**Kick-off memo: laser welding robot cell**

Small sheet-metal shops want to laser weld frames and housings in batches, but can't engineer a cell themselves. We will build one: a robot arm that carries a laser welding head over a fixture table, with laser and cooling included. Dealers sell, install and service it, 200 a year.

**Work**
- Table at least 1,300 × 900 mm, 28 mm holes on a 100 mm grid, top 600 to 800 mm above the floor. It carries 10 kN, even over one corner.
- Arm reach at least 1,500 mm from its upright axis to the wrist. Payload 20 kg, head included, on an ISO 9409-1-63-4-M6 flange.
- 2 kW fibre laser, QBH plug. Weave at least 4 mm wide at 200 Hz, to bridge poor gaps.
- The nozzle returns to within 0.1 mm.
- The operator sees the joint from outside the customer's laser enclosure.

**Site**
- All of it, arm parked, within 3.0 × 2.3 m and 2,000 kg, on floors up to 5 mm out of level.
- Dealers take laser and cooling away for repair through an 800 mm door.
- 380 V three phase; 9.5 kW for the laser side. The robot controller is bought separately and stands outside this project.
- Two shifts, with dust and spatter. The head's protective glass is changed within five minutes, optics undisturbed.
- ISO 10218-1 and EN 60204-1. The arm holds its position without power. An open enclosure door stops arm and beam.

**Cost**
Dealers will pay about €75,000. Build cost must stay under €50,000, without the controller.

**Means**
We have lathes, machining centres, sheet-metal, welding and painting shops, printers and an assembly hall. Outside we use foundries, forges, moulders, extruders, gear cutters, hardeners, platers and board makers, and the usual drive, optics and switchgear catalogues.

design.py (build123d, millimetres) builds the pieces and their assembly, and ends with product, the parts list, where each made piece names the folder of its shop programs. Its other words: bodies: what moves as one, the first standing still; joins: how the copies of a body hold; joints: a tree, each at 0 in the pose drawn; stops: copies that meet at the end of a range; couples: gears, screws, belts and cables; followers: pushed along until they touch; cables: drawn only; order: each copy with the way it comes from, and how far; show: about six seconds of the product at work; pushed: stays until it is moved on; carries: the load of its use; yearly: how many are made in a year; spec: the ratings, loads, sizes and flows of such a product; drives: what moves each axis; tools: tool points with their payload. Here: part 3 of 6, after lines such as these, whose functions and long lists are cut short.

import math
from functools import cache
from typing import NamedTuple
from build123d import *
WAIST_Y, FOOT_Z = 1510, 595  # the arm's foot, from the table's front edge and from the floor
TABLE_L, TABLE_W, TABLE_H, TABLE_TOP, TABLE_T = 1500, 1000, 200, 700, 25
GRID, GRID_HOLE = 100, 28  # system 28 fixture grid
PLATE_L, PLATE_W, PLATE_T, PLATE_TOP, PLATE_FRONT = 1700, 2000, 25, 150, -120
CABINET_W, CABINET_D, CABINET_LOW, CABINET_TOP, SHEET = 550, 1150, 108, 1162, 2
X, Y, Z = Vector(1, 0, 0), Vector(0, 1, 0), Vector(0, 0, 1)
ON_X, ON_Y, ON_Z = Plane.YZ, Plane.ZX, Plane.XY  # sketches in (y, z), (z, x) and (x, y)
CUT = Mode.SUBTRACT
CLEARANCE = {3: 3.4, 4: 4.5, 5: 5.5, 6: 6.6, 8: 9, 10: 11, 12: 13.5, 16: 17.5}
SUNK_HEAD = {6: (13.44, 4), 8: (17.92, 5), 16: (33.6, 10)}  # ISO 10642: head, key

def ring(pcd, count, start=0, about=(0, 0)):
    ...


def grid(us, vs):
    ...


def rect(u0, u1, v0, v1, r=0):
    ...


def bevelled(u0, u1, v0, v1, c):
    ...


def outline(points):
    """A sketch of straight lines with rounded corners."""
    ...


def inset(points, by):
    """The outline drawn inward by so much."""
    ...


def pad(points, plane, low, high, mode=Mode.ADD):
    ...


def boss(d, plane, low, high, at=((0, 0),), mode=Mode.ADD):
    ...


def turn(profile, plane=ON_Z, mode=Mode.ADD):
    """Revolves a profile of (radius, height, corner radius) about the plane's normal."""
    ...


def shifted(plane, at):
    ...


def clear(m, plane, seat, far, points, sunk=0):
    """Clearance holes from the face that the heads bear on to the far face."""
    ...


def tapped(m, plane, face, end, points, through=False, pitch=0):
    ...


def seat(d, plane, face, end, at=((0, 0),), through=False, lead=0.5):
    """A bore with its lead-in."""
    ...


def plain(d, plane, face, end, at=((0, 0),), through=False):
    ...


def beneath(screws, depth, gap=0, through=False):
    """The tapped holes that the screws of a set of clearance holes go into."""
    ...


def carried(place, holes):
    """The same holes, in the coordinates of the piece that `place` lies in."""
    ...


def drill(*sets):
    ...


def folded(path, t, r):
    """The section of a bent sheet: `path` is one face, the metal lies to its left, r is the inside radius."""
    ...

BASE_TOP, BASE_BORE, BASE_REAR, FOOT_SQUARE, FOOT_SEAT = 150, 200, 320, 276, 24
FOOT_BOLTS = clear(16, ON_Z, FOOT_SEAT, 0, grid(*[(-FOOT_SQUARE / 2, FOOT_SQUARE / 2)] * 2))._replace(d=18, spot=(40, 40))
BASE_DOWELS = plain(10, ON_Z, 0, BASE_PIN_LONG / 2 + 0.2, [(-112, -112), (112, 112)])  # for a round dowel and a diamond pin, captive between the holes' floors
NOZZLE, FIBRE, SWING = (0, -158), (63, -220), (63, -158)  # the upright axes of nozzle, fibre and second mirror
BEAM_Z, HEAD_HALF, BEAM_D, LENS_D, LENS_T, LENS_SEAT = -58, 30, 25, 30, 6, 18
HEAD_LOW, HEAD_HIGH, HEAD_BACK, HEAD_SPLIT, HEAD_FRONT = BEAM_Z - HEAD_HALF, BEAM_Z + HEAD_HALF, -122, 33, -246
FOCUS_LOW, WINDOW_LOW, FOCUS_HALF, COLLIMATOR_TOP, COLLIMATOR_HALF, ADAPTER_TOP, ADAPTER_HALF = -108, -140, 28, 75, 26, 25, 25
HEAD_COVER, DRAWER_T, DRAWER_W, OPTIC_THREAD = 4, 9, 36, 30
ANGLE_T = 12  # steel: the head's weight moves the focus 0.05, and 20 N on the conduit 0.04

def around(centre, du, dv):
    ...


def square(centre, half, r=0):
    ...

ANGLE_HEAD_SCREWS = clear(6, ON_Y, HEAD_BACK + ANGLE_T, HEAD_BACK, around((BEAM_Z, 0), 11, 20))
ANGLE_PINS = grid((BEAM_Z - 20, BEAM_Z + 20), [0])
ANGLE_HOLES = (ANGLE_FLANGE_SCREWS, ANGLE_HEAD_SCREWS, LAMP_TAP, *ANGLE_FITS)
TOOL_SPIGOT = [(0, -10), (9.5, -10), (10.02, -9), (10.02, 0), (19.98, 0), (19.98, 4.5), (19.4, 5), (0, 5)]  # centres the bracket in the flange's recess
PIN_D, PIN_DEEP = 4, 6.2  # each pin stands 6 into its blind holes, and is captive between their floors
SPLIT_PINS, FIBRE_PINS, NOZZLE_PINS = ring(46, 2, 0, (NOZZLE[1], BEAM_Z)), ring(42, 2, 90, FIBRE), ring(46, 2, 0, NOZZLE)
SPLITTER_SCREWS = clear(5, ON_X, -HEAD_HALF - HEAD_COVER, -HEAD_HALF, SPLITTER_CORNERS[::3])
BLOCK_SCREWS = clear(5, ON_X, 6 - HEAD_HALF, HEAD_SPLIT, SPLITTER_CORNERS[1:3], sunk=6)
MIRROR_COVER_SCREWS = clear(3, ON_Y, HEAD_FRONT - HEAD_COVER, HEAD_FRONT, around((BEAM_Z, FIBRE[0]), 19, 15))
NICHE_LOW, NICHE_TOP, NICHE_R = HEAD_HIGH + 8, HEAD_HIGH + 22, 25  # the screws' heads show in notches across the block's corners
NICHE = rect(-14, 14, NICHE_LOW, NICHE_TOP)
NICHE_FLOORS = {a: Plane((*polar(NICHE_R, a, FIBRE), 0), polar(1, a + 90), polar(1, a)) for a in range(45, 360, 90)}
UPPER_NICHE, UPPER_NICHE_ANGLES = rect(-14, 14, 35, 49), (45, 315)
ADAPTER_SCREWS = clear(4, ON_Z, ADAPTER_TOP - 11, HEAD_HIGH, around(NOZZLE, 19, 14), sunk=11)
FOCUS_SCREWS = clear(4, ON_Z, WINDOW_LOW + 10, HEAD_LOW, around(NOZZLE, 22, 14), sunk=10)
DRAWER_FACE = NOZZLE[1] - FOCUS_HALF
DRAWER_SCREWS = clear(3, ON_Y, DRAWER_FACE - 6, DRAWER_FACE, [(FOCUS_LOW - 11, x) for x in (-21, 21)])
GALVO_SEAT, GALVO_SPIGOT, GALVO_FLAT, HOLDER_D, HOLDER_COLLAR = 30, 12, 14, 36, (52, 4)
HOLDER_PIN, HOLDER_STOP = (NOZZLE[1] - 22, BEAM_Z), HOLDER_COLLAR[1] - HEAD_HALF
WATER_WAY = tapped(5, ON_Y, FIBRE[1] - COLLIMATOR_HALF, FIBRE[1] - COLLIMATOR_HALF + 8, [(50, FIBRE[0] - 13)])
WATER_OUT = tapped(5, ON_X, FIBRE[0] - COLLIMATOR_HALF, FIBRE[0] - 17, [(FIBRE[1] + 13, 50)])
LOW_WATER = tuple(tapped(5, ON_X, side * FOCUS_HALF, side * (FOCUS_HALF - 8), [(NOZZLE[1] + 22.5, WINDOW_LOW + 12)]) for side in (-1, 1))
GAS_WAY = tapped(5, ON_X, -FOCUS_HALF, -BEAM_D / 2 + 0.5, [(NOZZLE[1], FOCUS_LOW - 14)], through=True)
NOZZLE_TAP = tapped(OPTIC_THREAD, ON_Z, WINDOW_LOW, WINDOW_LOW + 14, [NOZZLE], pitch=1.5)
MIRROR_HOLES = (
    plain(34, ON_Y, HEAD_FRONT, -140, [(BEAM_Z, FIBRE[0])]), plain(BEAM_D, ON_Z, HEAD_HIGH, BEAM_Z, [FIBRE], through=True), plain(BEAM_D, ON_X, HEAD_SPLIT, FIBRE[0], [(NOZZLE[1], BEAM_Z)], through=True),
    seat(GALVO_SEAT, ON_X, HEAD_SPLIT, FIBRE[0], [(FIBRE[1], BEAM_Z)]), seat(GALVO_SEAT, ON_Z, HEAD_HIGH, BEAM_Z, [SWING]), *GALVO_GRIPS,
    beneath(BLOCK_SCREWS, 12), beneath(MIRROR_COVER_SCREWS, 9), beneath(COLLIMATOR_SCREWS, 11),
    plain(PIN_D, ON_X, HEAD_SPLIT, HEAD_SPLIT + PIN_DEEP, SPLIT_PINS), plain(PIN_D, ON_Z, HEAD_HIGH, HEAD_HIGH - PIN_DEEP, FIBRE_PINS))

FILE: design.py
SPLITTER_HOLES = (
    seat(HOLDER_COLLAR[0] + 0.5, ON_X, -HEAD_HALF, HOLDER_STOP, [(NOZZLE[1], BEAM_Z)], lead=0.3), seat(HOLDER_D, ON_X, HOLDER_STOP, 24, [(NOZZLE[1], BEAM_Z)]),
    plain(BEAM_D, ON_X, HEAD_SPLIT, 24, [(NOZZLE[1], BEAM_Z)], through=True), plain(BEAM_D, ON_Z, HEAD_HIGH, HEAD_LOW, [NOZZLE], through=True),
    beneath(SPLITTER_SCREWS, 12), BLOCK_SCREWS, beneath(ADAPTER_SCREWS, 12), beneath(FOCUS_SCREWS, 12), beneath(ANGLE_HEAD_SCREWS, 16),
    plain(PIN_D, ON_X, HEAD_SPLIT, HEAD_SPLIT - PIN_DEEP, SPLIT_PINS), plain(PIN_D, ON_Z, HEAD_LOW, HEAD_LOW + PIN_DEEP, NOZZLE_PINS), plain(6, ON_Y, HEAD_BACK, HEAD_BACK - 8, ANGLE_PINS),
    plain(PIN_D, ON_X, HOLDER_STOP, HOLDER_STOP + 9.5, [HOLDER_PIN]))
COLLIMATOR_HOLES = (
    plain(18, ON_Z, COLLIMATOR_TOP, HEAD_HIGH, [FIBRE], through=True), tapped(OPTIC_THREAD, ON_Z, COLLIMATOR_TOP, COLLIMATOR_TOP - 16, [FIBRE], pitch=1.5), seat(LENS_D, ON_Z, HEAD_HIGH, HEAD_HIGH + LENS_SEAT, [FIBRE]),
    clear(4, ON_Z, HEAD_HIGH, NICHE_LOW, around(FIBRE, 21, 21)), plain(7.5, ON_Z, COLLIMATOR_TOP, NICHE_TOP, around(FIBRE, 21, 21), through=True),
    WATER_WAY._replace(d=4.2, depth=41, pitch=0), WATER_WAY, WATER_OUT._replace(d=3.5, depth=14, pitch=0), WATER_OUT, plain(PIN_D, ON_Z, HEAD_HIGH, HEAD_HIGH + PIN_DEEP, FIBRE_PINS))
ADAPTER_HOLES = (plain(BEAM_D, ON_Z, ADAPTER_TOP, HEAD_HIGH, [NOZZLE], through=True), tapped(OPTIC_THREAD, ON_Z, ADAPTER_TOP, ADAPTER_TOP - 16, [NOZZLE], pitch=1.5), ADAPTER_SCREWS)
FOCUS_HOLES = (plain(BEAM_D, ON_Z, HEAD_LOW, FOCUS_LOW, [NOZZLE], through=True), seat(LENS_D, ON_Z, HEAD_LOW, HEAD_LOW - LENS_SEAT, [NOZZLE]), clear(4, ON_Z, HEAD_LOW, FOCUS_LOW, around(NOZZLE, 22, 14)),
               plain(PIN_D, ON_Z, HEAD_LOW, FOCUS_LOW, NOZZLE_PINS, through=True))
RAMP = 1.5  # leads the drawer's O-ring under the block, at 30 degrees
WINDOW_HOLES = (plain(BEAM_D, ON_Z, WINDOW_LOW, FOCUS_LOW, [NOZZLE], through=True), NOZZLE_TAP, FOCUS_SCREWS._replace(depth=FOCUS_LOW - WINDOW_LOW - 10), beneath(DRAWER_SCREWS, 9), GAS_WAY,
                *(way._replace(d=4.2, depth=FOCUS_HALF + 1, pitch=0) for way in LOW_WATER), *LOW_WATER, plain(PIN_D, ON_Z, FOCUS_LOW, FOCUS_LOW - PIN_DEEP, NOZZLE_PINS))
DRAWER_SLOT = [(-DRAWER_W / 2, DRAWER_FACE - 8), (DRAWER_W / 2, DRAWER_FACE - 8), (DRAWER_W / 2, NOZZLE[1] + 19, 7), (-DRAWER_W / 2, NOZZLE[1] + 19, 7)]
DRAWER_TONGUE = [(0.1 - DRAWER_W / 2, DRAWER_FACE), (DRAWER_W / 2 - 0.1, DRAWER_FACE), (DRAWER_W / 2 - 0.1, NOZZLE[1] + 18.5, 8), (0.1 - DRAWER_W / 2, NOZZLE[1] + 18.5, 8)]
DRAWER_TOP = FOCUS_LOW - 0.15
DRAWER_FRONT, DRAWER_GRIP, GRIP_H = rect(FOCUS_LOW - 20, DRAWER_TOP, -26, 26), rect(FOCUS_LOW - 16, FOCUS_LOW - 6, -16, 16, 5), 3
# A threaded ring holds the window on its O-ring, below the drawer's top. A second O-ring lies in a groove round it, and seals against the focus block
WINDOW_D, WINDOW_T, WINDOW_CLEAR, WINDOW_THREAD, WINDOW_RING_T = 25.4, 2, 22, 27, 3
WINDOW_O_RING, DRAWER_O_RING, WINDOW_SEAL = (22, 1.5), (29, 1.5), 1.15  # the rings, and their squeezed height
WINDOW_SEAT = DRAWER_TOP - 0.5 - WINDOW_RING_T - WINDOW_SEAL - WINDOW_T
DRAWER_GROOVE = (DRAWER_O_RING[0] / 2, DRAWER_O_RING[0] / 2 + 2)
WINDOW_TAP = tapped(WINDOW_THREAD, ON_Z, DRAWER_TOP, WINDOW_SEAT + 1.2, [NOZZLE], pitch=1)
DRAWER_HOLES = (WINDOW_TAP, plain(WINDOW_D + 0.1, ON_Z, DRAWER_TOP, WINDOW_SEAT, [NOZZLE]), plain(WINDOW_CLEAR, ON_Z, DRAWER_TOP, FOCUS_LOW - DRAWER_T, [NOZZLE], through=True), DRAWER_SCREWS)
MIRROR_BLOCK = ((HEAD_SPLIT, HEAD_FRONT, HEAD_LOW), (FIBRE[0] + HEAD_HALF, NOZZLE[1] + HEAD_HALF, HEAD_HIGH))
SPLITTER_BLOCK = ((-HEAD_HALF, NOZZLE[1] - HEAD_HALF, HEAD_LOW), (HEAD_SPLIT, HEAD_BACK, HEAD_HIGH))


def upright(centre, half, low, high):
    return (centre[0] - half, centre[1] - half, low), (centre[0] + half, centre[1] + half, high)


COLLIMATOR_BLOCK, ADAPTER_BLOCK = upright(FIBRE, COLLIMATOR_HALF, HEAD_HIGH, COLLIMATOR_TOP), upright(NOZZLE, ADAPTER_HALF, HEAD_HIGH, ADAPTER_TOP)
FOCUS_BLOCK, WINDOW_BLOCK = upright(NOZZLE, FOCUS_HALF, FOCUS_LOW, HEAD_LOW), upright(NOZZLE, FOCUS_HALF, WINDOW_LOW, FOCUS_LOW)
BLOCK_CORNER, WINDOW_BEVEL = 2, 4


def block_outline(box):
    return rect(box[0][0], box[1][0], box[0][1], box[1][1], BLOCK_CORNER)


def head_block(box, holes):
    pad(block_outline(box), ON_Z, box[0][2], box[1][2])
    drill(*holes)


def make_head_bracket():
    with BuildPart() as bracket:
        pad(folded([(45, 0), (HEAD_BACK, 0), (HEAD_BACK, -105)], ANGLE_T, 21), ON_X, -45, 45)
        drill(*ANGLE_HOLES)
    return bracket.part


def make_tool_spigot():
    with BuildPart() as spigot:
        turn(TOOL_SPIGOT)
    return spigot.part


def make_mirror_block():
    with BuildPart() as block:
        head_block(MIRROR_BLOCK, MIRROR_HOLES)
    return block.part


def make_splitter_block():
    with BuildPart() as block:
        head_block(SPLITTER_BLOCK, SPLITTER_HOLES)
    return block.part


def make_collimator_block():
    with BuildPart() as block:
        head_block(COLLIMATOR_BLOCK, COLLIMATOR_HOLES)
        for floor in NICHE_FLOORS.values():
            pad(NICHE, floor, 0, 14, CUT)
        for angle in UPPER_NICHE_ANGLES:
            pad(UPPER_NICHE, NICHE_FLOORS[angle], 0, 14, CUT)
    return block.part


def make_camera_adapter():
    with BuildPart() as block:
        head_block(ADAPTER_BLOCK, ADAPTER_HOLES)
    return block.part


def make_focus_block():
    with BuildPart() as block:
        head_block(FOCUS_BLOCK, FOCUS_HOLES)
        pad([(DRAWER_FACE, FOCUS_LOW), (DRAWER_FACE + RAMP, FOCUS_LOW), (DRAWER_FACE, FOCUS_LOW + RAMP * math.tan(math.radians(30)))], ON_X, -FOCUS_HALF, FOCUS_HALF, CUT)
    return block.part


def make_window_block():
    with BuildPart() as block:
        head_block(WINDOW_BLOCK, WINDOW_HOLES)
        for side in (1, -1):
            pad([(WINDOW_LOW, side * (FOCUS_HALF - WINDOW_BEVEL)), (WINDOW_LOW, side * FOCUS_HALF), (WINDOW_LOW + WINDOW_BEVEL, side * FOCUS_HALF)], ON_Y, DRAWER_FACE, NOZZLE[1] + FOCUS_HALF, CUT)
        pad(DRAWER_SLOT, ON_Z, FOCUS_LOW - DRAWER_T, FOCUS_LOW, CUT)
    return block.part


def make_window_drawer():
    with BuildPart() as drawer:
        pad(DRAWER_TONGUE, ON_Z, FOCUS_LOW - DRAWER_T, DRAWER_TOP)
        pad(DRAWER_FRONT, ON_Y, DRAWER_FACE - 6, DRAWER_FACE)
        pad(DRAWER_GRIP, ON_Y, DRAWER_FACE - 6 - GRIP_H, DRAWER_FACE - 6)
        turn(rect(*DRAWER_GROOVE, FOCUS_LOW - WINDOW_SEAL, DRAWER_TOP), shifted(ON_Z, NOZZLE), CUT)
        drill(*DRAWER_HOLES)
    return drawer.part


def make_mirror_cover():
    with BuildPart() as cover:
        pad(square((BEAM_Z, FIBRE[0]), HEAD_HALF - 1, 2), ON_Y, HEAD_FRONT - HEAD_COVER, HEAD_FRONT)
        drill(MIRROR_COVER_SCREWS)
    return cover.part


def make_splitter_cover():
    with BuildPart() as cover:
        pad(square((NOZZLE[1], BEAM_Z), HEAD_HALF, 2), ON_X, -HEAD_HALF - HEAD_COVER, -HEAD_HALF)
        drill(SPLITTER_SCREWS)
    return cover.part


SPLITTER_T, SPLITTER_D, HOLDER_BORE, HOLDER_END = 2, 34, 29, 14.5
SPLITTER_BACK = -SPLITTER_T * math.sqrt(2)
SPLITTER_SEAT = Plane((SPLITTER_BACK, NOZZLE[1], BEAM_Z), Y, X - Z)
HOLDER_AT = Pos(0, NOZZLE[1], BEAM_Z)
HOLDER = [(HOLDER_BORE / 2, -HEAD_HALF), (HOLDER_COLLAR[0] / 2, -HEAD_HALF), (HOLDER_COLLAR[0] / 2, HOLDER_STOP), (HOLDER_D / 2 - 0.02, HOLDER_STOP), (HOLDER_D / 2 - 0.02, HOLDER_END), (HOLDER_BORE / 2, HOLDER_END)]
HOLDER_SEAT = Plane(HOLDER_AT.inverse() * SPLITTER_SEAT.location)
CAMERA_WAY = plain(20, ON_Z, HOLDER_D / 2, 8, through=True)
HOLDER_CLOCK = carried(HOLDER_AT.inverse(), plain(PIN_D, ON_X, -HEAD_HALF, HOLDER_STOP, [HOLDER_PIN], through=True))


def make_splitter_holder():  # it fits the block's bore, and a diamond pin clocks its collar
    with BuildPart() as holder:
        turn(HOLDER, ON_X)
        pad(square((0, 0), 27), HOLDER_SEAT, 0, 30, CUT)
        drill(CAMERA_WAY, HOLDER_CLOCK)
    return holder.part


def make_beam_splitter():
    with BuildPart() as glass:
        boss(SPLITTER_D, ON_X, -HEAD_HALF, 24, [(NOZZLE[1], BEAM_Z)])
        pad(square((0, 0), 40), SPLITTER_SEAT, 0, SPLITTER_T, Mode.INTERSECT)
    return glass.part


def make_lens(t, edge):
    with BuildPart() as lens:
        turn([(0, 0), (LENS_D / 2 - 0.02, 0), (LENS_D / 2 - 0.02, edge), (LENS_D / 2 - 2, edge), (6, t, 30), (0, t)])
    return lens.part


def make_window():
    with BuildPart() as glass:
        boss(WINDOW_D, ON_Z, 0, WINDOW_T)
    return glass.part


LENS_EDGE, LENS_O_RING, LENS_SEAL = 4, (26, 2), 1.6  # the O-ring takes up the tolerances between lens and ring
LENS_RING = rect(LENS_D / 2 - 2, LENS_D / 2 - 0.03, LENS_EDGE + LENS_SEAL, LENS_SEAT)


def make_lens_ring():
    with BuildPart() as spacer:
        turn(LENS_RING)
    return spacer.part


def stud(d, pitch, shoulder, long, bore):
    """The upper end of a turned profile: a thread with its relief, from the shoulder up."""
    root = d / 2 - 0.8 * pitch
    return [(root, shoulder), (root, shoulder + 2 * pitch), (d / 2, shoulder + 2 * pitch), (d / 2, shoulder + long - pitch / 2), (d / 2 - pitch / 2, shoulder + long), (bore / 2, shoulder + long)]


# The focus lies 196.5 under the lens's flat face, 6.5 beyond the tip. The 14 mm beam swings within a circle of 5 mm, and clears every bore by 1 mm
# A graduated sleeve slides 8 each way in the nozzle tube, for the lenses' tolerance and for defocus. A set screw locks it on a flat, whose ends are its stops.
TUBE_END, TUBE_LOW, COPPER_LOW, TIP_LOW = -200, -224, -287, -296
FOCUS_TRAVEL, SLIDE_D, SLIDE_BORE, SLIDE_TOP, SLIDE_GRIP, SLIDE_FLAT = 8, 22, 17, -150, -168, 10.2
SLIDE_COLLAR, SLIDE_R = TUBE_END - FOCUS_TRAVEL - 1, SLIDE_D / 2 - 0.02
SLIDE_O_RING, SLIDE_GROOVE = (19, 1.5), rect(SLIDE_D / 2 - 1.2, SLIDE_D / 2, SLIDE_TOP - 5, SLIDE_TOP - 3)  # keeps the gas in
SLIDE_TAP = tapped(4, ON_Y, 16, SLIDE_D / 2 - 0.5, [(SLIDE_GRIP, 0)], through=True)
SLIDE_WAY = rect(SLIDE_GRIP - FOCUS_TRAVEL - 2, SLIDE_GRIP + FOCUS_TRAVEL + 2, -SLIDE_D, SLIDE_D)
TICKS, TICK_W, TICK_DEEP = range(TUBE_END - FOCUS_TRAVEL, TUBE_END + FOCUS_TRAVEL + 1, 2), 0.5, 0.2
NOZZLE_THREAD = tapped(OPTIC_THREAD, ON_Z, WINDOW_LOW + 10, WINDOW_LOW + 3, [(0, 0)], pitch=1.5)
COPPER_THREAD, COPPER_TAP = tapped(20, ON_Z, TUBE_LOW + 9, TUBE_LOW + 2, [(0, 0)], pitch=1), tapped(20, ON_Z, TUBE_LOW, TUBE_LOW + 13, [(0, 0)], pitch=1)
TIP_THREAD, TIP_TAP = tapped(14, ON_Z, COPPER_LOW + 8, COPPER_LOW + 2, [(0, 0)], pitch=1), tapped(14, ON_Z, COPPER_LOW, COPPER_LOW + 12, [(0, 0)], pitch=1)
COPPER_BORE, COPPER_STEP = 15, TUBE_LOW - 38
TIP_MOUTH, TIP_BORE, TIP_STEP = 8, 10, TIP_LOW + 5
SLIDE_END = SLIDE_TOP + FOCUS_TRAVEL + 1
NOZZLE_TUBE = [(SLIDE_D / 2 + 0.5, TUBE_END), (14, TUBE_END), (16.5, WINDOW_LOW - 6), (16.5, WINDOW_LOW), *stud(OPTIC_THREAD, 1.5, WINDOW_LOW, 10, 19), (9.5, SLIDE_END), (SLIDE_D / 2, SLIDE_END), (SLIDE_D / 2, TUBE_END + 1.5)]

NOZZLE_SLEEVE = [(9.5, TUBE_LOW), (13.5, TUBE_LOW), (13.5, SLIDE_COLLAR), (SLIDE_R, SLIDE_COLLAR), (SLIDE_R, SLIDE_TOP - 0.5), (SLIDE_R - 0.5, SLIDE_TOP), (SLIDE_BORE / 2, SLIDE_TOP),
                 (SLIDE_BORE / 2, TUBE_LOW + COPPER_TAP.depth + 0.4), (9.5, TUBE_LOW + COPPER_TAP.depth)]
COPPER_NOZZLE = [(6.5, COPPER_LOW), (8.5, COPPER_LOW), (13.5, TUBE_LOW - 24, 60), (13.5, TUBE_LOW), *stud(20, 1, TUBE_LOW, 9, COPPER_BORE), (COPPER_BORE / 2, COPPER_STEP), (6.5, COPPER_STEP - 0.4)]
NOZZLE_TIP = [(TIP_MOUTH / 2, TIP_LOW), (5.2, TIP_LOW), (8, COPPER_LOW - 4), (8, COPPER_LOW), *stud(TIP_THREAD.d, 1, COPPER_LOW, 8, TIP_BORE), (TIP_BORE / 2, TIP_STEP), (TIP_MOUTH / 2, TIP_STEP - 0.4)]


def make_nozzle_tube():
    with BuildPart() as tube:
        turn(NOZZLE_TUBE)
        drill(SLIDE_TAP)
    return tube.part


def make_nozzle_sleeve():
    with BuildPart() as sleeve:
        turn(NOZZLE_SLEEVE)
        turn(SLIDE_GROOVE, mode=CUT)
        for z in TICKS:
            turn(rect(SLIDE_R - TICK_DEEP, SLIDE_D / 2, z - TICK_W / 2, z + TICK_W / 2), mode=CUT)
        pad(SLIDE_WAY, ON_Y, SLIDE_FLAT, SLIDE_D, CUT)
        drill(COPPER_TAP)
    return sleeve.part


def make_nozzle():
    with BuildPart() as nozzle:
        turn(COPPER_NOZZLE)
        drill(TIP_TAP)
    return nozzle.part


def make_nozzle_tip():
    with BuildPart() as tip:
        turn(NOZZLE_TIP)
    return tip.part


FIBRE_NIPPLES, NIPPLE_OUT = grid((-7, 7), [47]), -30  # the plug's water


def make_fibre_socket():
    with BuildPart() as socket:
        turn([(8, -10), (15, -10), (15, 0), (22.5, 0), (22.5, 34), (21.5, 35), (21.5, 37), (22.5, 38), (22.5, 56, 2), (8, 56)])
        boss(8, ON_X, NIPPLE_OUT, -15, FIBRE_NIPPLES)
    return socket.part


def make_camera():
    with BuildPart() as camera:
        turn([(0, -10), (15, -10), (15, 0), (18.5, 0), (18.5, 24), (17, 25), (17, 28), (18.5, 29), (15, 106, 2), (0, 106)])
    return camera.part


GALVO_LONG, GALVO_COLLAR = 86, 14


def make_galvo_case():
    with BuildPart() as case:
        turn([(2.2, -GALVO_SPIGOT), (GALVO_SEAT / 2 - 0.5, -GALVO_SPIGOT), (GALVO_SEAT / 2 - 0.02, 0.5 - GALVO_SPIGOT), (GALVO_SEAT / 2 - 0.02, 0), (21.5, 0), (21.5, GALVO_COLLAR - 1), (23, GALVO_COLLAR),
              (23, GALVO_LONG, 3), (0, GALVO_LONG), (0, 40), (6.2, 40), (6.2, 0), (2.2, 0)])
        for a in (-135, -45):  # flats for the set screw, which clock the mirror in either seat
            pad(rect(GALVO_FLAT, GALVO_SEAT, -8, 8), ON_Z.rotated((0, 0, a)), -GALVO_SPIGOT, -1, CUT)
    return case.part


def make_galvo_mirror():
    with BuildPart() as rotor:
        turn([(0, -22), (2, -22), (2, 0.2), (6, 0.2), (6, 39.8), (0, 39.8)])
        pad(bevelled(-HEAD_HALF - 9, -HEAD_HALF + 9, -11, 11, 4), ON_Y, -2, 0)
    return rotor.part


def make_hose_fitting():
    with BuildPart() as fitting:
        turn([(1.25, -4), (2.5, -4), (2.5, 0), (5.9, 0), (5.9, 16.5), (5, 16.5), (5, 19), (3, 19), (3, 2), (1.25, 2)])
        pad(ring(13.8, 6), ON_Z, 0, 4)
        boss(2.5, ON_Z, 0, 4, mode=CUT)
    return fitting.part


LAMP_NECK = [(0, 0, 10), (4, -7, 48), (32, -9, 80), (64, 5, 60), (60, 15, 0), (38, 23, -70), (16, 28, -135)]  # from its stud
LAMP_AIM = Vector(-0.18, -0.08, -1)


def make_work_lamp():
    with BuildPart() as lamp:
        neck = Edge.make_spline([Vector(p) for p in LAMP_NECK], tangents=[Z, LAMP_AIM.normalized()], scale=False)
        sweep(Plane(LAMP_NECK[0]) * Face(Wire.make_circle(6)), neck)
        turn([(0, -ANGLE_T), (5, -ANGLE_T), (5, 0), (8, 0), (8, 12), (0, 12)])
        turn([(0, -10), (9, -10), (9, 0), (27, 3, 12), (38, 60, 150), (40, 102), (37, 102), (36, 92), (0, 92)], Plane(LAMP_NECK[-1], z_dir=LAMP_AIM))
    return lamp.part


# ---------------------------------------------------------------- base plate, table and pedestal
PLATE_LOW, TABLE_LOW, TABLE_UNDER = PLATE_TOP - PLATE_T, TABLE_TOP - TABLE_H, TABLE_TOP - TABLE_T
MIDDLE_FOOT, LEGS = (0, 860), grid((-700, 700), (50, 950))
FEET = [p for p in grid((-700, 0, 700), (-40, MIDDLE_FOOT[1], 1760)) if p != MIDDLE_FOOT]
# The middle foot runs in a pad under the plate. It is set by the socket in its top and locked by a nut, both from above through a hole
FOOT_WELL, FOOT_PAD = 48, rect(0, 40, PLATE_LOW - 20, PLATE_LOW)
FOOT_PAD_TAP = tapped(20, ON_Z, PLATE_LOW, PLATE_LOW - 20, [(0, 0)], through=True)
LEG_D, LEG_WALL, PLUG_H, GUSSET, GUSSET_T, RIB_T, RIB_H, RIBS = 100, 5, 30, 100, 20, 15, 75, (-450, -150, 150, 450)
COLUMN_W, COLUMN_D, COLUMN_T = 400, 320, 10  # so deep that drill and tap for the arm's bolts pass 4 inside the walls
COLUMN_LOW, COLUMN_TOP = PLATE_TOP + PLATE_T, FOOT_Z - PLATE_T + 2  # the top is milled flat before it is welded on
LEG_STUDS = tapped(16, ON_Z, PLATE_TOP, PLATE_LOW, LEGS, through=True)  # each leg is spun down on a stud
LEG_TOP_SCREWS = clear(16, ON_Z, TABLE_LOW + GUSSET_T, TABLE_LOW, LEGS)._replace(d=18)
PEDESTAL_SCREWS = clear(16, ON_Z, COLUMN_LOW, PLATE_TOP, [(x, WAIST_Y + y) for x, y in grid((-250, 0, 250), (-220, 0, 220)) if x or y])._replace(lead=SUNK_HEAD[16][0] / 2 - CLEARANCE[16] / 2)
LIFTING_TAPS = tapped(20, ON_Z, PLATE_TOP, PLATE_LOW, grid((-785, 785), (-55, 1815)), through=True)
PLATE_EARTHS = tapped(6, ON_Z, PLATE_TOP, PLATE_TOP - 14, [(165, WAIST_Y + 290), (690, 1030)])  # earth points for pedestal and table
PEDESTAL_EARTH = tapped(6, ON_Z, FOOT_Z, FOOT_Z - 14, [(165, WAIST_Y + 290)])
TABLE_EARTH = tapped(6, ON_Y, TABLE_W / 2, TABLE_W / 2 - 14, [(TABLE_LOW + 15, 690)])
PLATE_HOLES = (tapped(20, ON_Z, PLATE_TOP, PLATE_LOW, FEET, through=True), LIFTING_TAPS, LEG_STUDS, beneath(PEDESTAL_SCREWS, PLATE_T, through=True), PLATE_EARTHS)
PEDESTAL_DOWELS = plain(BASE_DOWELS.d, ON_Z, FOOT_Z, FOOT_Z - BASE_DOWELS.depth, [(p.X, WAIST_Y + p.Y) for p in BASE_DOWELS.at])
PEDESTAL_TOP_TAPS = beneath(carried(Pos(0, WAIST_Y, FOOT_Z), FOOT_BOLTS), FOOT_Z - COLUMN_TOP, through=True)
EDGE_BREAK = 0.5  # on the plates. Small cut pieces are tumbled and the large thin sheets deburred by hand, to 0.2; both are drawn square
BASE_PLATE = rect(-PLATE_L / 2, PLATE_L / 2, PLATE_FRONT, PLATE_FRONT + PLATE_W, 10), PLATE_LOW, PLATE_TOP
PEDESTAL_FOOT = rect(-300, 300, WAIST_Y - 250, WAIST_Y + 250, 3), PLATE_TOP, COLUMN_LOW
PEDESTAL_TOP = rect(-COLUMN_W / 2, COLUMN_W / 2, WAIST_Y - 180, WAIST_Y + BASE_REAR, 3), COLUMN_TOP, FOOT_Z


def dressed_plate(points, low, high):
    """A plate whose cut edges are broken on both faces."""
    levels = pad(points, ON_Z, low, high).edges().group_by(Axis.Z)
    chamfer(levels[0] + levels[-1], EDGE_BREAK)


def make_base_plate():
    with BuildPart() as plate:
        dressed_plate(*BASE_PLATE)
        boss(FOOT_WELL, ON_Z, PLATE_LOW, PLATE_TOP, [MIDDLE_FOOT], CUT)
        drill(*PLATE_HOLES)
    return plate.part


def make_foot_pad():
    with BuildPart() as disc:
        turn(FOOT_PAD)
        drill(FOOT_PAD_TAP)
    return disc.part


def make_levelling_foot(socket=False):
    with BuildPart() as foot:
        turn([(0, 0), (50, 0), (50, 20, 5), (20, 30), (10, 30), (10, PLATE_TOP - 3), (0, PLATE_TOP - 3)])
        pad(ring(34, 6), ON_Z, 30, 46)
        if socket:
            pad(ring(10 / math.cos(math.pi / 6), 6), ON_Z, PLATE_TOP - 15, PLATE_TOP - 3, CUT)
    return foot.part


def stations(length, stagger=False):
    """The grid's places along a side, from its middle."""
    count = length // GRID - stagger
    return [GRID * (k - (count - 1) / 2) for k in range(count)]


def skirt_grid(side):
    return [*grid(stations(side), (TABLE_LOW + GRID / 2, TABLE_TOP - GRID / 2)), *grid(stations(side, True), [TABLE_TOP - GRID])]


def make_fixture_table():
    """A catalogue table of system 28, milled and bored after welding."""
    x, y = TABLE_L / 2 - TABLE_T, TABLE_W / 2 - TABLE_T
    legs = [(u, v - TABLE_W / 2) for u, v in LEGS]
    with BuildPart() as table:
        pad(rect(-TABLE_L / 2, TABLE_L / 2, -TABLE_W / 2, TABLE_W / 2), ON_Z, TABLE_LOW, TABLE_TOP)
        chamfer(table.edges().group_by(Axis.Z)[-1] + table.edges().filter_by(Axis.Z), 2)
        pad(rect(-x, x, -y, y), ON_Z, TABLE_LOW, TABLE_UNDER, CUT)
        for rib in RIBS:
            pad(rect(rib - RIB_T / 2, rib + RIB_T / 2, -y, y), ON_Z, TABLE_UNDER - RIB_H, TABLE_UNDER)
        for u, v in grid((-x, x - GUSSET), (-y, y - GUSSET)):
            pad(rect(u, u + GUSSET, v, v + GUSSET), ON_Z, TABLE_LOW, TABLE_LOW + GUSSET_T)
        boss(LEG_TOP_SCREWS.d, ON_Z, TABLE_LOW, TABLE_LOW + GUSSET_T, legs, CUT)
        drill(seat(GRID_HOLE, ON_Z, TABLE_TOP, TABLE_UNDER, grid(stations(TABLE_L), stations(TABLE_W)), True, 1))
        for a, side, out in ((0, TABLE_W, x), (90, TABLE_L, y), (180, TABLE_W, x), (270, TABLE_L, y)):
            drill(carried(Rot(0, 0, a), seat(GRID_HOLE, ON_X, out + TABLE_T, out, skirt_grid(side), True, 1)))
        drill(TABLE_EARTH)
    return table.part


def make_leg_tube():
    with BuildPart() as tube:
        turn(rect(LEG_D / 2 - LEG_WALL, LEG_D / 2, PLATE_TOP, TABLE_LOW))
    return tube.part


PLUG_R = LEG_D / 2 - LEG_WALL - 0.2
LEG_PLUG = [(0, -PLUG_H), (PLUG_R - 1, -PLUG_H), (PLUG_R, 1 - PLUG_H), (PLUG_R, -4), (PLUG_R - 4, 0), (0, 0)]  # bevelled for the weld
PLUG_TAP = tapped(16, ON_Z, 0, -PLUG_H, [(0, 0)], through=True)


def make_leg_plug():
    with BuildPart() as plug:
        turn(LEG_PLUG)
        drill(PLUG_TAP)
    return plug.part


def make_pedestal_foot():
    with BuildPart() as plate:
        dressed_plate(*PEDESTAL_FOOT)
        boss(120, ON_Z, PLATE_TOP, COLUMN_LOW, [(0, WAIST_Y)], CUT)  # vent
        drill(PEDESTAL_SCREWS)
    return plate.part


def make_pedestal_top():
    with BuildPart() as plate:
        dressed_plate(*PEDESTAL_TOP)
        drill(PEDESTAL_TOP_TAPS, PEDESTAL_DOWELS, PEDESTAL_EARTH)
    return plate.part


def column_wall(wide):
    with BuildPart() as wall:
        pad(rect(-wide / 2, wide / 2, COLUMN_LOW, COLUMN_TOP), ON_X, -COLUMN_T, 0)
    return wall.part


def make_pedestal_face():
    return column_wall(COLUMN_W)


def make_pedestal_side():
    return column_wall(COLUMN_D - 2 * COLUMN_T)


# ---------------------------------------------------------------- cabinet (y from the door's face)
INSIDE, FLOOR_TOP, BODY_FRONT, BODY_REAR, SHEET_BEND = CABINET_W / 2 - SHEET, CABINET_LOW + 5, 22, CABINET_D - SHEET, 2
DOOR_TOP, DOOR_D, SLOPE_END, LID_FRONT, LID_LOW, FLANGE = 1098, 20, 175, 209, CABINET_TOP - 24, 30
SHELF_Z, TRAY_Z = 640, 1010
CASTORS = grid((-218, 218), (76, 1066))
CASTOR_SCREWS = clear(8, ON_Z, CABINET_LOW - 3, CABINET_LOW, [p for c in CASTORS for p in around(c, 30, 40)])
SKIN_FRONT, SKIN_LOW, SKIN_TOP, SKIN_R, SKIN_OUT, RIM_T = 28, 112, 1035, 110, 25, 3
SKIN = [(SKIN_FRONT, SKIN_LOW, 9), (CABINET_D, SKIN_LOW, 9), (CABINET_D, SKIN_TOP, 9), (SKIN_FRONT, SKIN_TOP, SKIN_R)]
SKIN_POSTS, SKIN_HOOKS, HOOK_DROP = grid([75], (150, 920)), grid((760, 1090), (150, 920)), 14  # a side hangs in keyholes, and two screws behind the door lock it
SKIN_SCREWS = clear(5, ON_X, INSIDE, CABINET_W / 2, SKIN_POSTS)._replace(d=6)
VENT_FIELDS, VENT_W, VENT_LOW, VENT_ROWS, VENT_PITCH, SLOT_PITCH, SLOT_WEB, SLOT_H = (101, 400), 272, 189, 30, 11, 70, 8, 5
SLOPE = math.atan2(CABINET_TOP - DOOR_TOP - SHEET, SLOPE_END - BODY_FRONT)
FASCIA = Plane((0, (BODY_FRONT + SLOPE_END) / 2, (DOOR_TOP + SHEET + CABINET_TOP) / 2), X, (0, -math.sin(SLOPE), math.cos(SLOPE)))
BUTTONS = [(-76 + 49 * k, 0) for k in range(6)]
LATCH, HINGE, HINGE_ZS = (228, 610), (-CABINET_W / 2 - 6.5, BODY_FRONT - 1), (250, 960)
DOOR_STOP = plain(5.4, ON_Y, BODY_FRONT, BODY_FRONT + SHEET, [(670, 256)], through=True)  # its buffer keeps the latch's cam pressed


class Unit(NamedTuple):
    """A bought unit that is screwed to a floor, shelf or plate, or clipped on a rail if it has no screw."""
    at: tuple
    size: tuple
    screw: int = 0
    pitch: tuple = ()
    wall: float = SHEET
    terminals: int = 4

    def screws(self):
        return clear(self.screw, ON_Z, self.at[2] - self.wall, self.at[2], sorted(set(around(self.at, self.pitch[0] / 2, self.pitch[1] / 2))))

    def taps(self):
        return beneath(carried(Pos(self.at).inverse(), self.screws()), 2 * self.screw + 2)

    def terminal(self, k):
        return self.size[0] * ((k + 1) / (self.terminals + 1) - 0.5), 8 - self.size[1] / 2

    def body(self, r, short=0):
        w, d, h = self.size
        pad(rect(-w / 2, w / 2, short - d / 2, d / 2, r), ON_Z, 0, h)


CHILLER = Unit((0, 515, FLOOR_TOP), (440, 770, 430), 8, (300, 600), FLOOR_TOP - CABINET_LOW)
SOURCE = Unit((0, 430, SHELF_Z), (440, 640, 150), 6, (380, 520))
SUPPLY = Unit((-170, 340, TRAY_Z), (97, 159, 30), 3, (77, 117))
MIRROR_SUPPLY = SUPPLY._replace(at=(-170, 580, TRAY_Z))
CONTROLLER = Unit((130, 600, TRAY_Z), (160, 190, 45), 4, (140, 170))
GAS_VALVE = Unit((150, 880, TRAY_Z), (30, 50, 70), 4, (0, 24))
# The switchgear is clipped on top-hat rails TS 35 x 7.5 (EN 60715). The other units are screwed to the same mounting plate on the bench, and that is screwed down from above
RAIL_W, RAIL_H, RAIL_T, RAIL_WEB, RAIL_X, RAIL_YS, RAIL_SUNK, RAIL_BARB = 35, 7.5, 1, 27, (-225, 65), (880, 745, 460), 5, 0.6
ON_RAIL = TRAY_Z + RAIL_H - RAIL_SUNK
RAIL_SCREWS = clear(5, ON_Z, RAIL_T, 0, [(RAIL_X[0] + 8, 0), (RAIL_X[1] - 8, 0)])
PLATE_RAIL_SCREWS = clear(5, ON_Z, TRAY_Z + RAIL_T, TRAY_Z, grid([p.X for p in RAIL_SCREWS.at], RAIL_YS))
BREAKER = Unit((-180, RAIL_YS[0], ON_RAIL), (72, 82, 70))
CONTACTOR = Unit((-60, RAIL_YS[0], ON_RAIL), (45, 85, 92))
SECOND_CONTACTOR = CONTACTOR._replace(at=(0, RAIL_YS[0], ON_RAIL))
CONTROL_BREAKER = Unit((-180, RAIL_YS[1], ON_RAIL), (36, 82, 70))
CHILLER_BREAKER = CONTROL_BREAKER._replace(at=(-136, RAIL_YS[1], ON_RAIL))
EARTH_BAR = Unit((-45, RAIL_YS[1], ON_RAIL), (130, 50, 40), terminals=9)
SAFETY_RELAY = Unit((5, RAIL_YS[2], ON_RAIL), (90, 87, 90), terminals=8)
GUARD_RELAY = Unit((-78, RAIL_YS[2], ON_RAIL), (67.5, 87, 90), terminals=6)
SCREWED_UNITS = (SUPPLY, MIRROR_SUPPLY, CONTROLLER, GAS_VALVE)
TRAY_LEDGE, TRAY_REAR, MOUNTING_PLATE, TRAY_WINDOW = TRAY_Z - SHEET, 1000, rect(-258, 258, 238, 996, 5), rect(-234, 234, 252, 978, 10)
PLATE_SCREWS = clear(5, ON_Z, TRAY_Z, TRAY_LEDGE, grid((-248, 248), (270, 700, 930)))
CLINCH_HOLE = 6.4
BOARD_AT, BOARD_T, STANDOFF = (130, 340), 1.6, 10
INTERLOCK_BOARD, BATTERY_BOARD = (120, 80), (110, 52)
INTERLOCK_POSTS = around((0, 0), 54, 34)
FANS, FAN_SIDE, FAN_DEEP, FAN_PITCH = [(900, -130), (900, 130)], 120, 38, 105
FAN_SCREWS = clear(4, ON_Y, BODY_REAR, BODY_REAR - SHEET, [p for c in FANS for p in around(c, FAN_PITCH / 2, FAN_PITCH / 2)])
CONDUIT_PORT, MAINS_PORT, SIGNAL_PORT, GAS_PORT, EARTH_STUD = (720, -20), (700, -190), (700, -110), (700, 120), (770, -190)
WELD_PORT, ENCLOSURE_PORT, GUARD_PORT, SCREEN_PORT = (700, 60), (700, 180), (700, 235), (760, 150)
CONDUIT_GLAND = 63  # split, like its nut; the fibre's plug passes through its hole
SMALL_PORTS = (SIGNAL_PORT, GAS_PORT, WELD_PORT, ENCLOSURE_PORT, GUARD_PORT, SCREEN_PORT)  # one lead to a gland
MAIN_SWITCH, SWITCH_BODY, SWITCH_DEEP, SWITCH_PITCH = (782, -110), 50, 70, 62
SWITCH_SCREWS = clear(4, ON_Y, BODY_REAR - SHEET, BODY_REAR, around(MAIN_SWITCH, SWITCH_PITCH / 2, SWITCH_PITCH / 2))
SWITCH_TAPS = tapped(4, ON_Z, 0, 8, around((0, 0), SWITCH_PITCH / 2, SWITCH_PITCH / 2))
TRAY_FRONT, GUARD_WAYS, GUARD_HOLE = LID_FRONT + 20, [(1060, -80), (1060, 138)], 40
LID_SCREWS = clear(5, ON_Y, CABINET_D, BODY_REAR, grid([LID_LOW + 8], (-180, 180)))
LID_PINS = plain(5, ON_Y, LID_FRONT - SHEET, LID_FRONT, grid([LID_LOW + 9], (-180, 180)), through=True)  # the lid slides forward onto them
DUCT_HALF, DUCT_TOP = 215, FLOOR_TOP + 320
# Water and mains of chiller and source are joined and inspected through a screwed hatch in the rear wall, and through an opening behind each side panel
HATCH_OPENING, REAR_HATCH = rect(445, 655, -232, 232, 12), rect(433, 667, -258, 258, 6)
HATCH_SCREWS = clear(5, ON_Y, CABINET_D, BODY_REAR, grid((455, 550, 645), (-247, 247)))


def slots(u0, wide, v0, rows):
    """A field of staggered slots."""
    spans = [(u0 + SLOT_PITCH * (k - row % 2 / 2), v0 + VENT_PITCH * row) for row in range(rows) for k in range(round(wide / SLOT_PITCH) + row % 2)]
    return [outline(rect(max(u, u0), min(u + SLOT_PITCH - SLOT_WEB, u0 + wide), v - SLOT_H / 2, v + SLOT_H / 2, SLOT_H / 2)) for u, v in spans]


def perforate(shapes, plane, low, high):
    extrude([plane.offset(low) * s for s in shapes], amount=high - low, dir=plane.z_dir, mode=CUT)


def channel(web, tips):
    """The section of a channel between the side walls, in (x, the way of its flanges)."""
    path = [(-INSIDE, tips), (-INSIDE, web), (INSIDE, web), (INSIDE, tips)]
    return folded(path if tips > web else path[::-1], SHEET, SHEET_BEND)


ACROSS = Plane((0, 0, 0), X, -Y)  # a sketch in (x, z)
CABINET_FLOOR = rect(-INSIDE, INSIDE, BODY_FRONT, BODY_REAR, 4), CABINET_LOW, FLOOR_TOP
WELD_NUT_HOLES = clear(8, ON_Z, FLOOR_TOP, CABINET_LOW, [(p.X, p.Y) for p in CASTOR_SCREWS.at])


def make_cabinet_floor():
    with BuildPart() as floor:
        dressed_plate(*CABINET_FLOOR)
        drill(WELD_NUT_HOLES, CHILLER.screws())
    return floor.part


def make_cabinet_wall():
    side = [(BODY_FRONT, CABINET_LOW), (BODY_REAR, CABINET_LOW), (BODY_REAR, LID_LOW), (LID_FRONT, LID_LOW), (LID_FRONT, CABINET_TOP, 2), (SLOPE_END, CABINET_TOP, 4), (BODY_FRONT, DOOR_TOP + SHEET)]
    with BuildPart() as wall:
        pad(side, ON_X, INSIDE, CABINET_W / 2)
        pad(rect(95, 725, 175, 595, 15), ON_X, INSIDE, CABINET_W / 2, CUT)  # air way and service opening
        pad(rect(150, 700, 690, 960, 15), ON_X, INSIDE, CABINET_W / 2, CUT)
        pad(rect(835, 1060, 460, 860, 15), ON_X, INSIDE, CABINET_W / 2, CUT)
        for y, z in SKIN_HOOKS:
            pad(rect(y - 4.5, y + 4.5, z - 4.5, z + HOOK_DROP, 4.5), ON_X, INSIDE, CABINET_W / 2, CUT)
            boss(15, ON_X, INSIDE, CABINET_W / 2, [(y, z + HOOK_DROP)], CUT)
        drill(SKIN_SCREWS)
    return wall.part


def make_door_frame():
    with BuildPart() as frame:
        pad(channel(BODY_FRONT, BODY_FRONT + FLANGE), ON_Z, FLOOR_TOP, DOOR_TOP)
        pad(rect(FLOOR_TOP - 1, DOOR_TOP - 60, -242, 242), ON_Y, BODY_FRONT - 1, BODY_FRONT + SHEET + 1, CUT)
        drill(DOOR_STOP)
    return frame.part


def make_fascia():
    with BuildPart() as fascia:
        pad(folded([(LID_FRONT, LID_LOW), (LID_FRONT, CABINET_TOP), (SLOPE_END, CABINET_TOP), (BODY_FRONT, DOOR_TOP + SHEET)], SHEET, SHEET_BEND), ON_X, -INSIDE, INSIDE)
        boss(22.3, FASCIA, -SHEET - 1, 1, BUTTONS, CUT)
        drill(LID_PINS)
    return fascia.part


def make_rear_wall():
    with BuildPart() as wall:
        pad(channel(BODY_REAR, BODY_REAR - FLANGE), ON_Z, FLOOR_TOP, CABINET_TOP - 7)
        web = (ON_Y, BODY_REAR - SHEET, BODY_REAR)
        perforate([outline(rect(z + v - 3, z + v + 3, x - half, x + half, 3)) for z, x in FANS for v in range(-50, 51, 10) for half in [round(math.sqrt(57 ** 2 - v * v))]], *web)
        perforate([outline(rect(z - 4, z + 4, x - 64, x + 64, 4)) for z in range(FLOOR_TOP + 24, DUCT_TOP - 12, 12) for x in (-138, 0, 138)], *web)
        for d, at in ((CONDUIT_GLAND + 0.4, CONDUIT_PORT), (32.4, MAINS_PORT), (6, EARTH_STUD), *((20.4, at) for at in SMALL_PORTS)):
            boss(d, *web, [at], CUT)
        boss(CLINCH_HOLE, *web, [(p.Z, p.X) for p in LID_SCREWS.at + HATCH_SCREWS.at], CUT)
        pad(HATCH_OPENING, *web, CUT)
        pad(square(MAIN_SWITCH, SWITCH_BODY / 2 + 0.5, 3), *web, CUT)
        drill(FAN_SCREWS, SWITCH_SCREWS)
    return wall.part


def make_rear_hatch():
    with BuildPart() as hatch:
        pad(REAR_HATCH, ON_Y, BODY_REAR, CABINET_D)
        drill(HATCH_SCREWS)
    return hatch.part


def make_air_duct():  # takes the chiller's warm air to the rear slots
    path = [(DUCT_HALF, FLOOR_TOP), (DUCT_HALF, DUCT_TOP), (-DUCT_HALF, DUCT_TOP), (-DUCT_HALF, FLOOR_TOP)]
    with BuildPart() as duct:
        pad(folded(path, SHEET, SHEET_BEND), ACROSS, SHEET - BODY_REAR, -CHILLER.at[1] - CHILLER.size[1] / 2 - 2)
    return duct.part


def make_source_shelf():
    with BuildPart() as shelf:
        pad(channel(SHELF_Z, SHELF_Z - FLANGE), ACROSS, -820, -70)
        drill(SOURCE.screws())
    return shelf.part


def make_electrics_tray():
    with BuildPart() as tray:
        pad(channel(TRAY_LEDGE - SHEET, CABINET_TOP - 7), ACROSS, -TRAY_REAR, -TRAY_FRONT)
        pad(TRAY_WINDOW, ON_Z, TRAY_LEDGE - SHEET, TRAY_LEDGE, CUT)
        boss(CLINCH_HOLE, ON_Z, TRAY_LEDGE - SHEET, TRAY_LEDGE, [(p.X, p.Y) for p in PLATE_SCREWS.at], CUT)
    return tray.part


def make_mounting_plate():
    with BuildPart() as plate:
        pad(MOUNTING_PLATE, ON_Z, TRAY_LEDGE, TRAY_Z)
        drill(PLATE_SCREWS, *(unit.screws() for unit in SCREWED_UNITS))
        boss(CLINCH_HOLE, ON_Z, TRAY_LEDGE, TRAY_Z, [(p.X, p.Y) for p in PLATE_RAIL_SCREWS.at], CUT)
        boss(4.2, ON_Z, TRAY_LEDGE, TRAY_Z, [(BOARD_AT[0] + x, BOARD_AT[1] + y) for x, y in INTERLOCK_POSTS], CUT)
    return plate.part


def make_mounting_rail():
    half = [(RAIL_W / 2, RAIL_H - RAIL_T), (RAIL_WEB / 2, RAIL_H - RAIL_T), (RAIL_WEB / 2, 0)]
    with BuildPart() as rail:
        pad(folded([(-y, z) for y, z in half] + half[::-1], RAIL_T, 0.8), ON_X, *RAIL_X)
        drill(RAIL_SCREWS)
    return rail.part


def make_tray_guard():  # shuts the mains terminals off from the door
    with BuildPart() as guard:
        pad(rect(TRAY_LEDGE - SHEET, CABINET_TOP - 7, -INSIDE, INSIDE), ON_Y, TRAY_FRONT - SHEET, TRAY_FRONT)
        boss(GUARD_HOLE, ON_Y, TRAY_FRONT - SHEET, TRAY_FRONT, GUARD_WAYS, CUT)
    return guard.part


def make_guard_grommet():
    r, lip = GUARD_HOLE / 2, GUARD_HOLE / 2 + 2
    with BuildPart() as grommet:
        turn([(11, -2, 1), (lip, -2), (lip, 0), (r, 0), (r, SHEET), (lip, SHEET), (lip, SHEET + 2), (11, SHEET + 2, 1)])
    return grommet.part


def make_main_switch():
    with BuildPart() as case:
        pad(square((0, 0), SWITCH_BODY / 2, 3), ON_Z, -SWITCH_DEEP, 0)
        pad(square((0, 0), 38, 6), ON_Z, 0, 10)
        boss(12.2, ON_Z, -20, 10, mode=CUT)
        drill(SWITCH_TAPS)
    return case.part


def make_main_switch_handle():
    with BuildPart() as handle:
        turn([(0, -19.8), (6, -19.8), (6, 10.2), (28, 10.2), (28, 18, 2), (0, 18)])
        pad(rect(-7, 7, -27, 27, 4), ON_Z, 18, 38)
        boss(8, ON_X, -7, 7, [(17, 28)], CUT)  # for a padlock
    return handle.part


def make_lid():
    out, front, flat = CABINET_W / 2 + 0.3, LID_FRONT + 1, SHEET + SHEET_BEND
    with BuildPart() as lid:
        pad(folded([(out, LID_LOW), (out, CABINET_TOP), (-out, CABINET_TOP), (-out, LID_LOW)], SHEET, SHEET_BEND), ACROSS, flat - CABINET_D, -front - flat)
        pad(folded([(CABINET_D, LID_LOW), (CABINET_D, CABINET_TOP), (front, CABINET_TOP), (front, LID_LOW)], SHEET, SHEET_BEND), ON_X, flat - out, out - flat)
        boss(6.5, ON_Y, front, front + SHEET, [(p.Z, p.X) for p in LID_PINS.at], CUT)
        drill(LID_SCREWS)
    return lid.part


def make_door():
    out, low, flat = CABINET_W / 2, CABINET_LOW + 2, SHEET + SHEET_BEND
    with BuildPart() as door:
        pad(folded([(-out, DOOR_D), (-out, 0), (out, 0), (out, DOOR_D)], SHEET, SHEET_BEND), ON_Z, low + flat, DOOR_TOP - flat)
        pad(folded([(DOOR_D, DOOR_TOP), (0, DOOR_TOP), (0, low), (DOOR_D, low)], SHEET, SHEET_BEND), ON_X, flat - out, out - flat)
        boss(19.3, ON_Y, 0, SHEET, [LATCH[::-1]], CUT)
    return door.part


def make_side_panel():
    out = CABINET_W / 2 + SKIN_OUT
    with BuildPart() as panel:
        pad(SKIN, ON_X, out - SHEET, out)
        perforate([s for y in VENT_FIELDS for s in slots(y, VENT_W, VENT_LOW, VENT_ROWS)], ON_X, out - SHEET, out)
    return panel.part


RIM_X, RIM_JOINT = (CABINET_W / 2 + SKIN_OUT - SHEET - 22, CABINET_W / 2 + SKIN_OUT - SHEET), 900


def make_panel_rim():
    with BuildPart() as rim:
        pad(SKIN, ON_X, *RIM_X)
        pad(inset(SKIN, RIM_T), ON_X, *RIM_X, CUT)
        pad(rect(RIM_JOINT - 0.5, RIM_JOINT + 0.5, SKIN_LOW - 1, SKIN_LOW + RIM_T + 1), ON_X, *RIM_X, CUT)
    return rim.part


PANEL_POST = [(0, SHEET - SKIN_OUT), (8, SHEET - SKIN_OUT), (8, 0), (0, 0)]
PANEL_POST_TAP = tapped(5, ON_Z, 0, -13, [(0, 0)])


def make_panel_post():
    with BuildPart() as post:
        turn(PANEL_POST)
        drill(PANEL_POST_TAP)
    return post.part


HOOK_NECK, HOOK_GAP, HOOK_HEAD = 8, SHEET + 0.8, 13
PANEL_HOOK = [*PANEL_POST[:3], (HOOK_NECK / 2, 0), (HOOK_NECK / 2, HOOK_GAP), (HOOK_HEAD / 2, HOOK_GAP), (HOOK_HEAD / 2, HOOK_GAP + 2), (HOOK_HEAD / 2 - 1, HOOK_GAP + 3), (0, HOOK_GAP + 3)]


def make_panel_hook():
    with BuildPart() as hook:
        turn(PANEL_HOOK)
    return hook.part


def make_weld_nut():
    """DIN 928, M8."""
    with BuildPart() as nut:
        pad(square((0, 0), 7, 1), ON_Z, 0, 6.5)
        boss(8, ON_Z, 0, 6.5, mode=CUT)
    return nut.part


CASTOR_WHEEL, CASTOR_TRAIL, PEDAL_RIVET = 80, 36, (52, -23)
CASTOR_AXLE = (CASTOR_TRAIL, CASTOR_WHEEL / 2 - CABINET_LOW)


def make_castor_plate():
    with BuildPart() as plate:
        pad(rect(-42.5, 42.5, -50, 50, 8), ON_Z, -3, 0)
        turn([(0, -3), (32, -3), (32, -10), (8, -10), (8, -13.2), (14, -13.2), (14, -16), (0, -16)])
        boss(9, ON_Z, -3, 0, around((0, 0), 30, 40), CUT)
    return plate.part


def make_castor_fork(braked):
    y, z = CASTOR_AXLE
    with BuildPart() as fork:
        turn(rect(8.2, 32, -13, -10.2))
        for x in (-22.5, 20):
            pad([(-22, -12), (22, -12), (y + 12, z + 6, 20), (y + 10, z - 12, 10), (y - 12, z - 12, 10), (-22, -26, 20)], ON_X, x, x + 2.5)
            if braked:
                pad([(15, -13), (PEDAL_RIVET[0] + 6, -17, 5), (y + 11, z), (y, z)], ON_X, x, x + 2.5)
        boss(10, ON_X, -26, 26, [CASTOR_AXLE])
        if braked:
            boss(5, ON_X, -23.5, 23.5, [PEDAL_RIVET])
    return fork.part


def make_castor_pedal():
    y, z = PEDAL_RIVET
    with BuildPart() as pedal:
        pad([(y, z + 4), (y + 15, z - 0.7), (y + 48, z - 6.7), (y + 48, z - 9.3), (y + 14, z - 3.3), (y, z - 4)], ON_X, -19.6, 19.6)
        boss(8, ON_X, -19.6, 19.6, [PEDAL_RIVET])
        boss(5.2, ON_X, -19.6, 19.6, [PEDAL_RIVET], CUT)
    return pedal.part


def make_castor_wheel():
    with BuildPart() as wheel:
        half = [(5.1, 19.8), (12, 19.8), (13, 6), (31, 6), (32, 15), (CASTOR_WHEEL / 2, 15, 4)]
        turn(half + [(r, -x, *rest) for r, x, *rest in half[::-1]], shifted(ON_X, CASTOR_AXLE))
    return wheel.part


def make_hinge_half(lower):
    with BuildPart() as half:
        if lower:
            turn([(0, -40), (6.5, -34, 4), (6.5, 0), (4, 0), (4, 25), (0, 25)])
            pad(rect(2, 6.5, 1, 6), ON_Z, -32, -2)
        else:
            turn([(4.05, 0), (6.5, 0), (6.5, 34, 4), (0, 40), (0, 25.5), (4.05, 25.5)])
            pad(rect(4.2, 6.5, -9, -1), ON_Z, 2, 32)
    return half.part


CAM_SEAT = -BODY_FRONT - SHEET


def make_latch_housing():
    with BuildPart() as housing:
        pad(rect(-13, 13, -60, 26, 10), ON_Z, 0, 3)
        pad(rect(-10, 10, -57, -30, 8), ON_Z, 3, 6)  # the release key
        boss(19, ON_Z, CAM_SEAT + 0.2, 0)
        boss(10.2, ON_Z, CAM_SEAT, 3, mode=CUT)
    return housing.part


LATCH_TAP = tapped(4, ON_Z, CAM_SEAT, CAM_SEAT + 10, [(0, 0)])


def make_latch_lever():
    with BuildPart() as lever:
        pad(rect(-10, 10, -27, 22, 8), ON_Z, 3.1, 8)
        boss(10, ON_Z, CAM_SEAT, 3.1)
        drill(LATCH_TAP)
    return lever.part


CAM_SCREW = clear(4, ON_Z, CAM_SEAT - 3, CAM_SEAT, [(0, 0)])


def make_latch_cam():
    with BuildPart() as cam:
        pad(rect(-9, 32, -9, 9, 6), ON_Z, CAM_SEAT - 3, CAM_SEAT)
        drill(CAM_SCREW)
    return cam.part


def make_button_barrel():
    with BuildPart() as barrel:
        turn([(0, -45), (10, -45), (10, -14), (11, -14), (11, 0), (14.75, 0), (14.75, 11, 2), (9.2, 11), (9.2, -6), (0, -6)])
    return barrel.part


def make_button_cap(d, top):
    with BuildPart() as cap:
        turn([(0, -1), (9, -1), (9, 16), (d / 2, 16), (d / 2, top, 3), (0, top + 1)])
    return cap.part


def make_key_lock():
    with BuildPart() as lock:
        turn([(0, -5.8), (9, -5.8), (9, 11.2), (13, 11.2), (13, 20, 2), (0, 20)])
        pad(rect(20, 40, -12, 12, 6), ON_Y, -1.2, 1.2)
        pad(rect(19, 26, -4, 4), ON_Y, -1.2, 1.2)
    return lock.part


FAN_CORNERS, GUARD_WIRE = around((0, 0), FAN_PITCH / 2, FAN_PITCH / 2), 1.6
GUARD_SCREWS = clear(4, ON_Z, FAN_DEEP + GUARD_WIRE, FAN_DEEP, FAN_CORNERS)
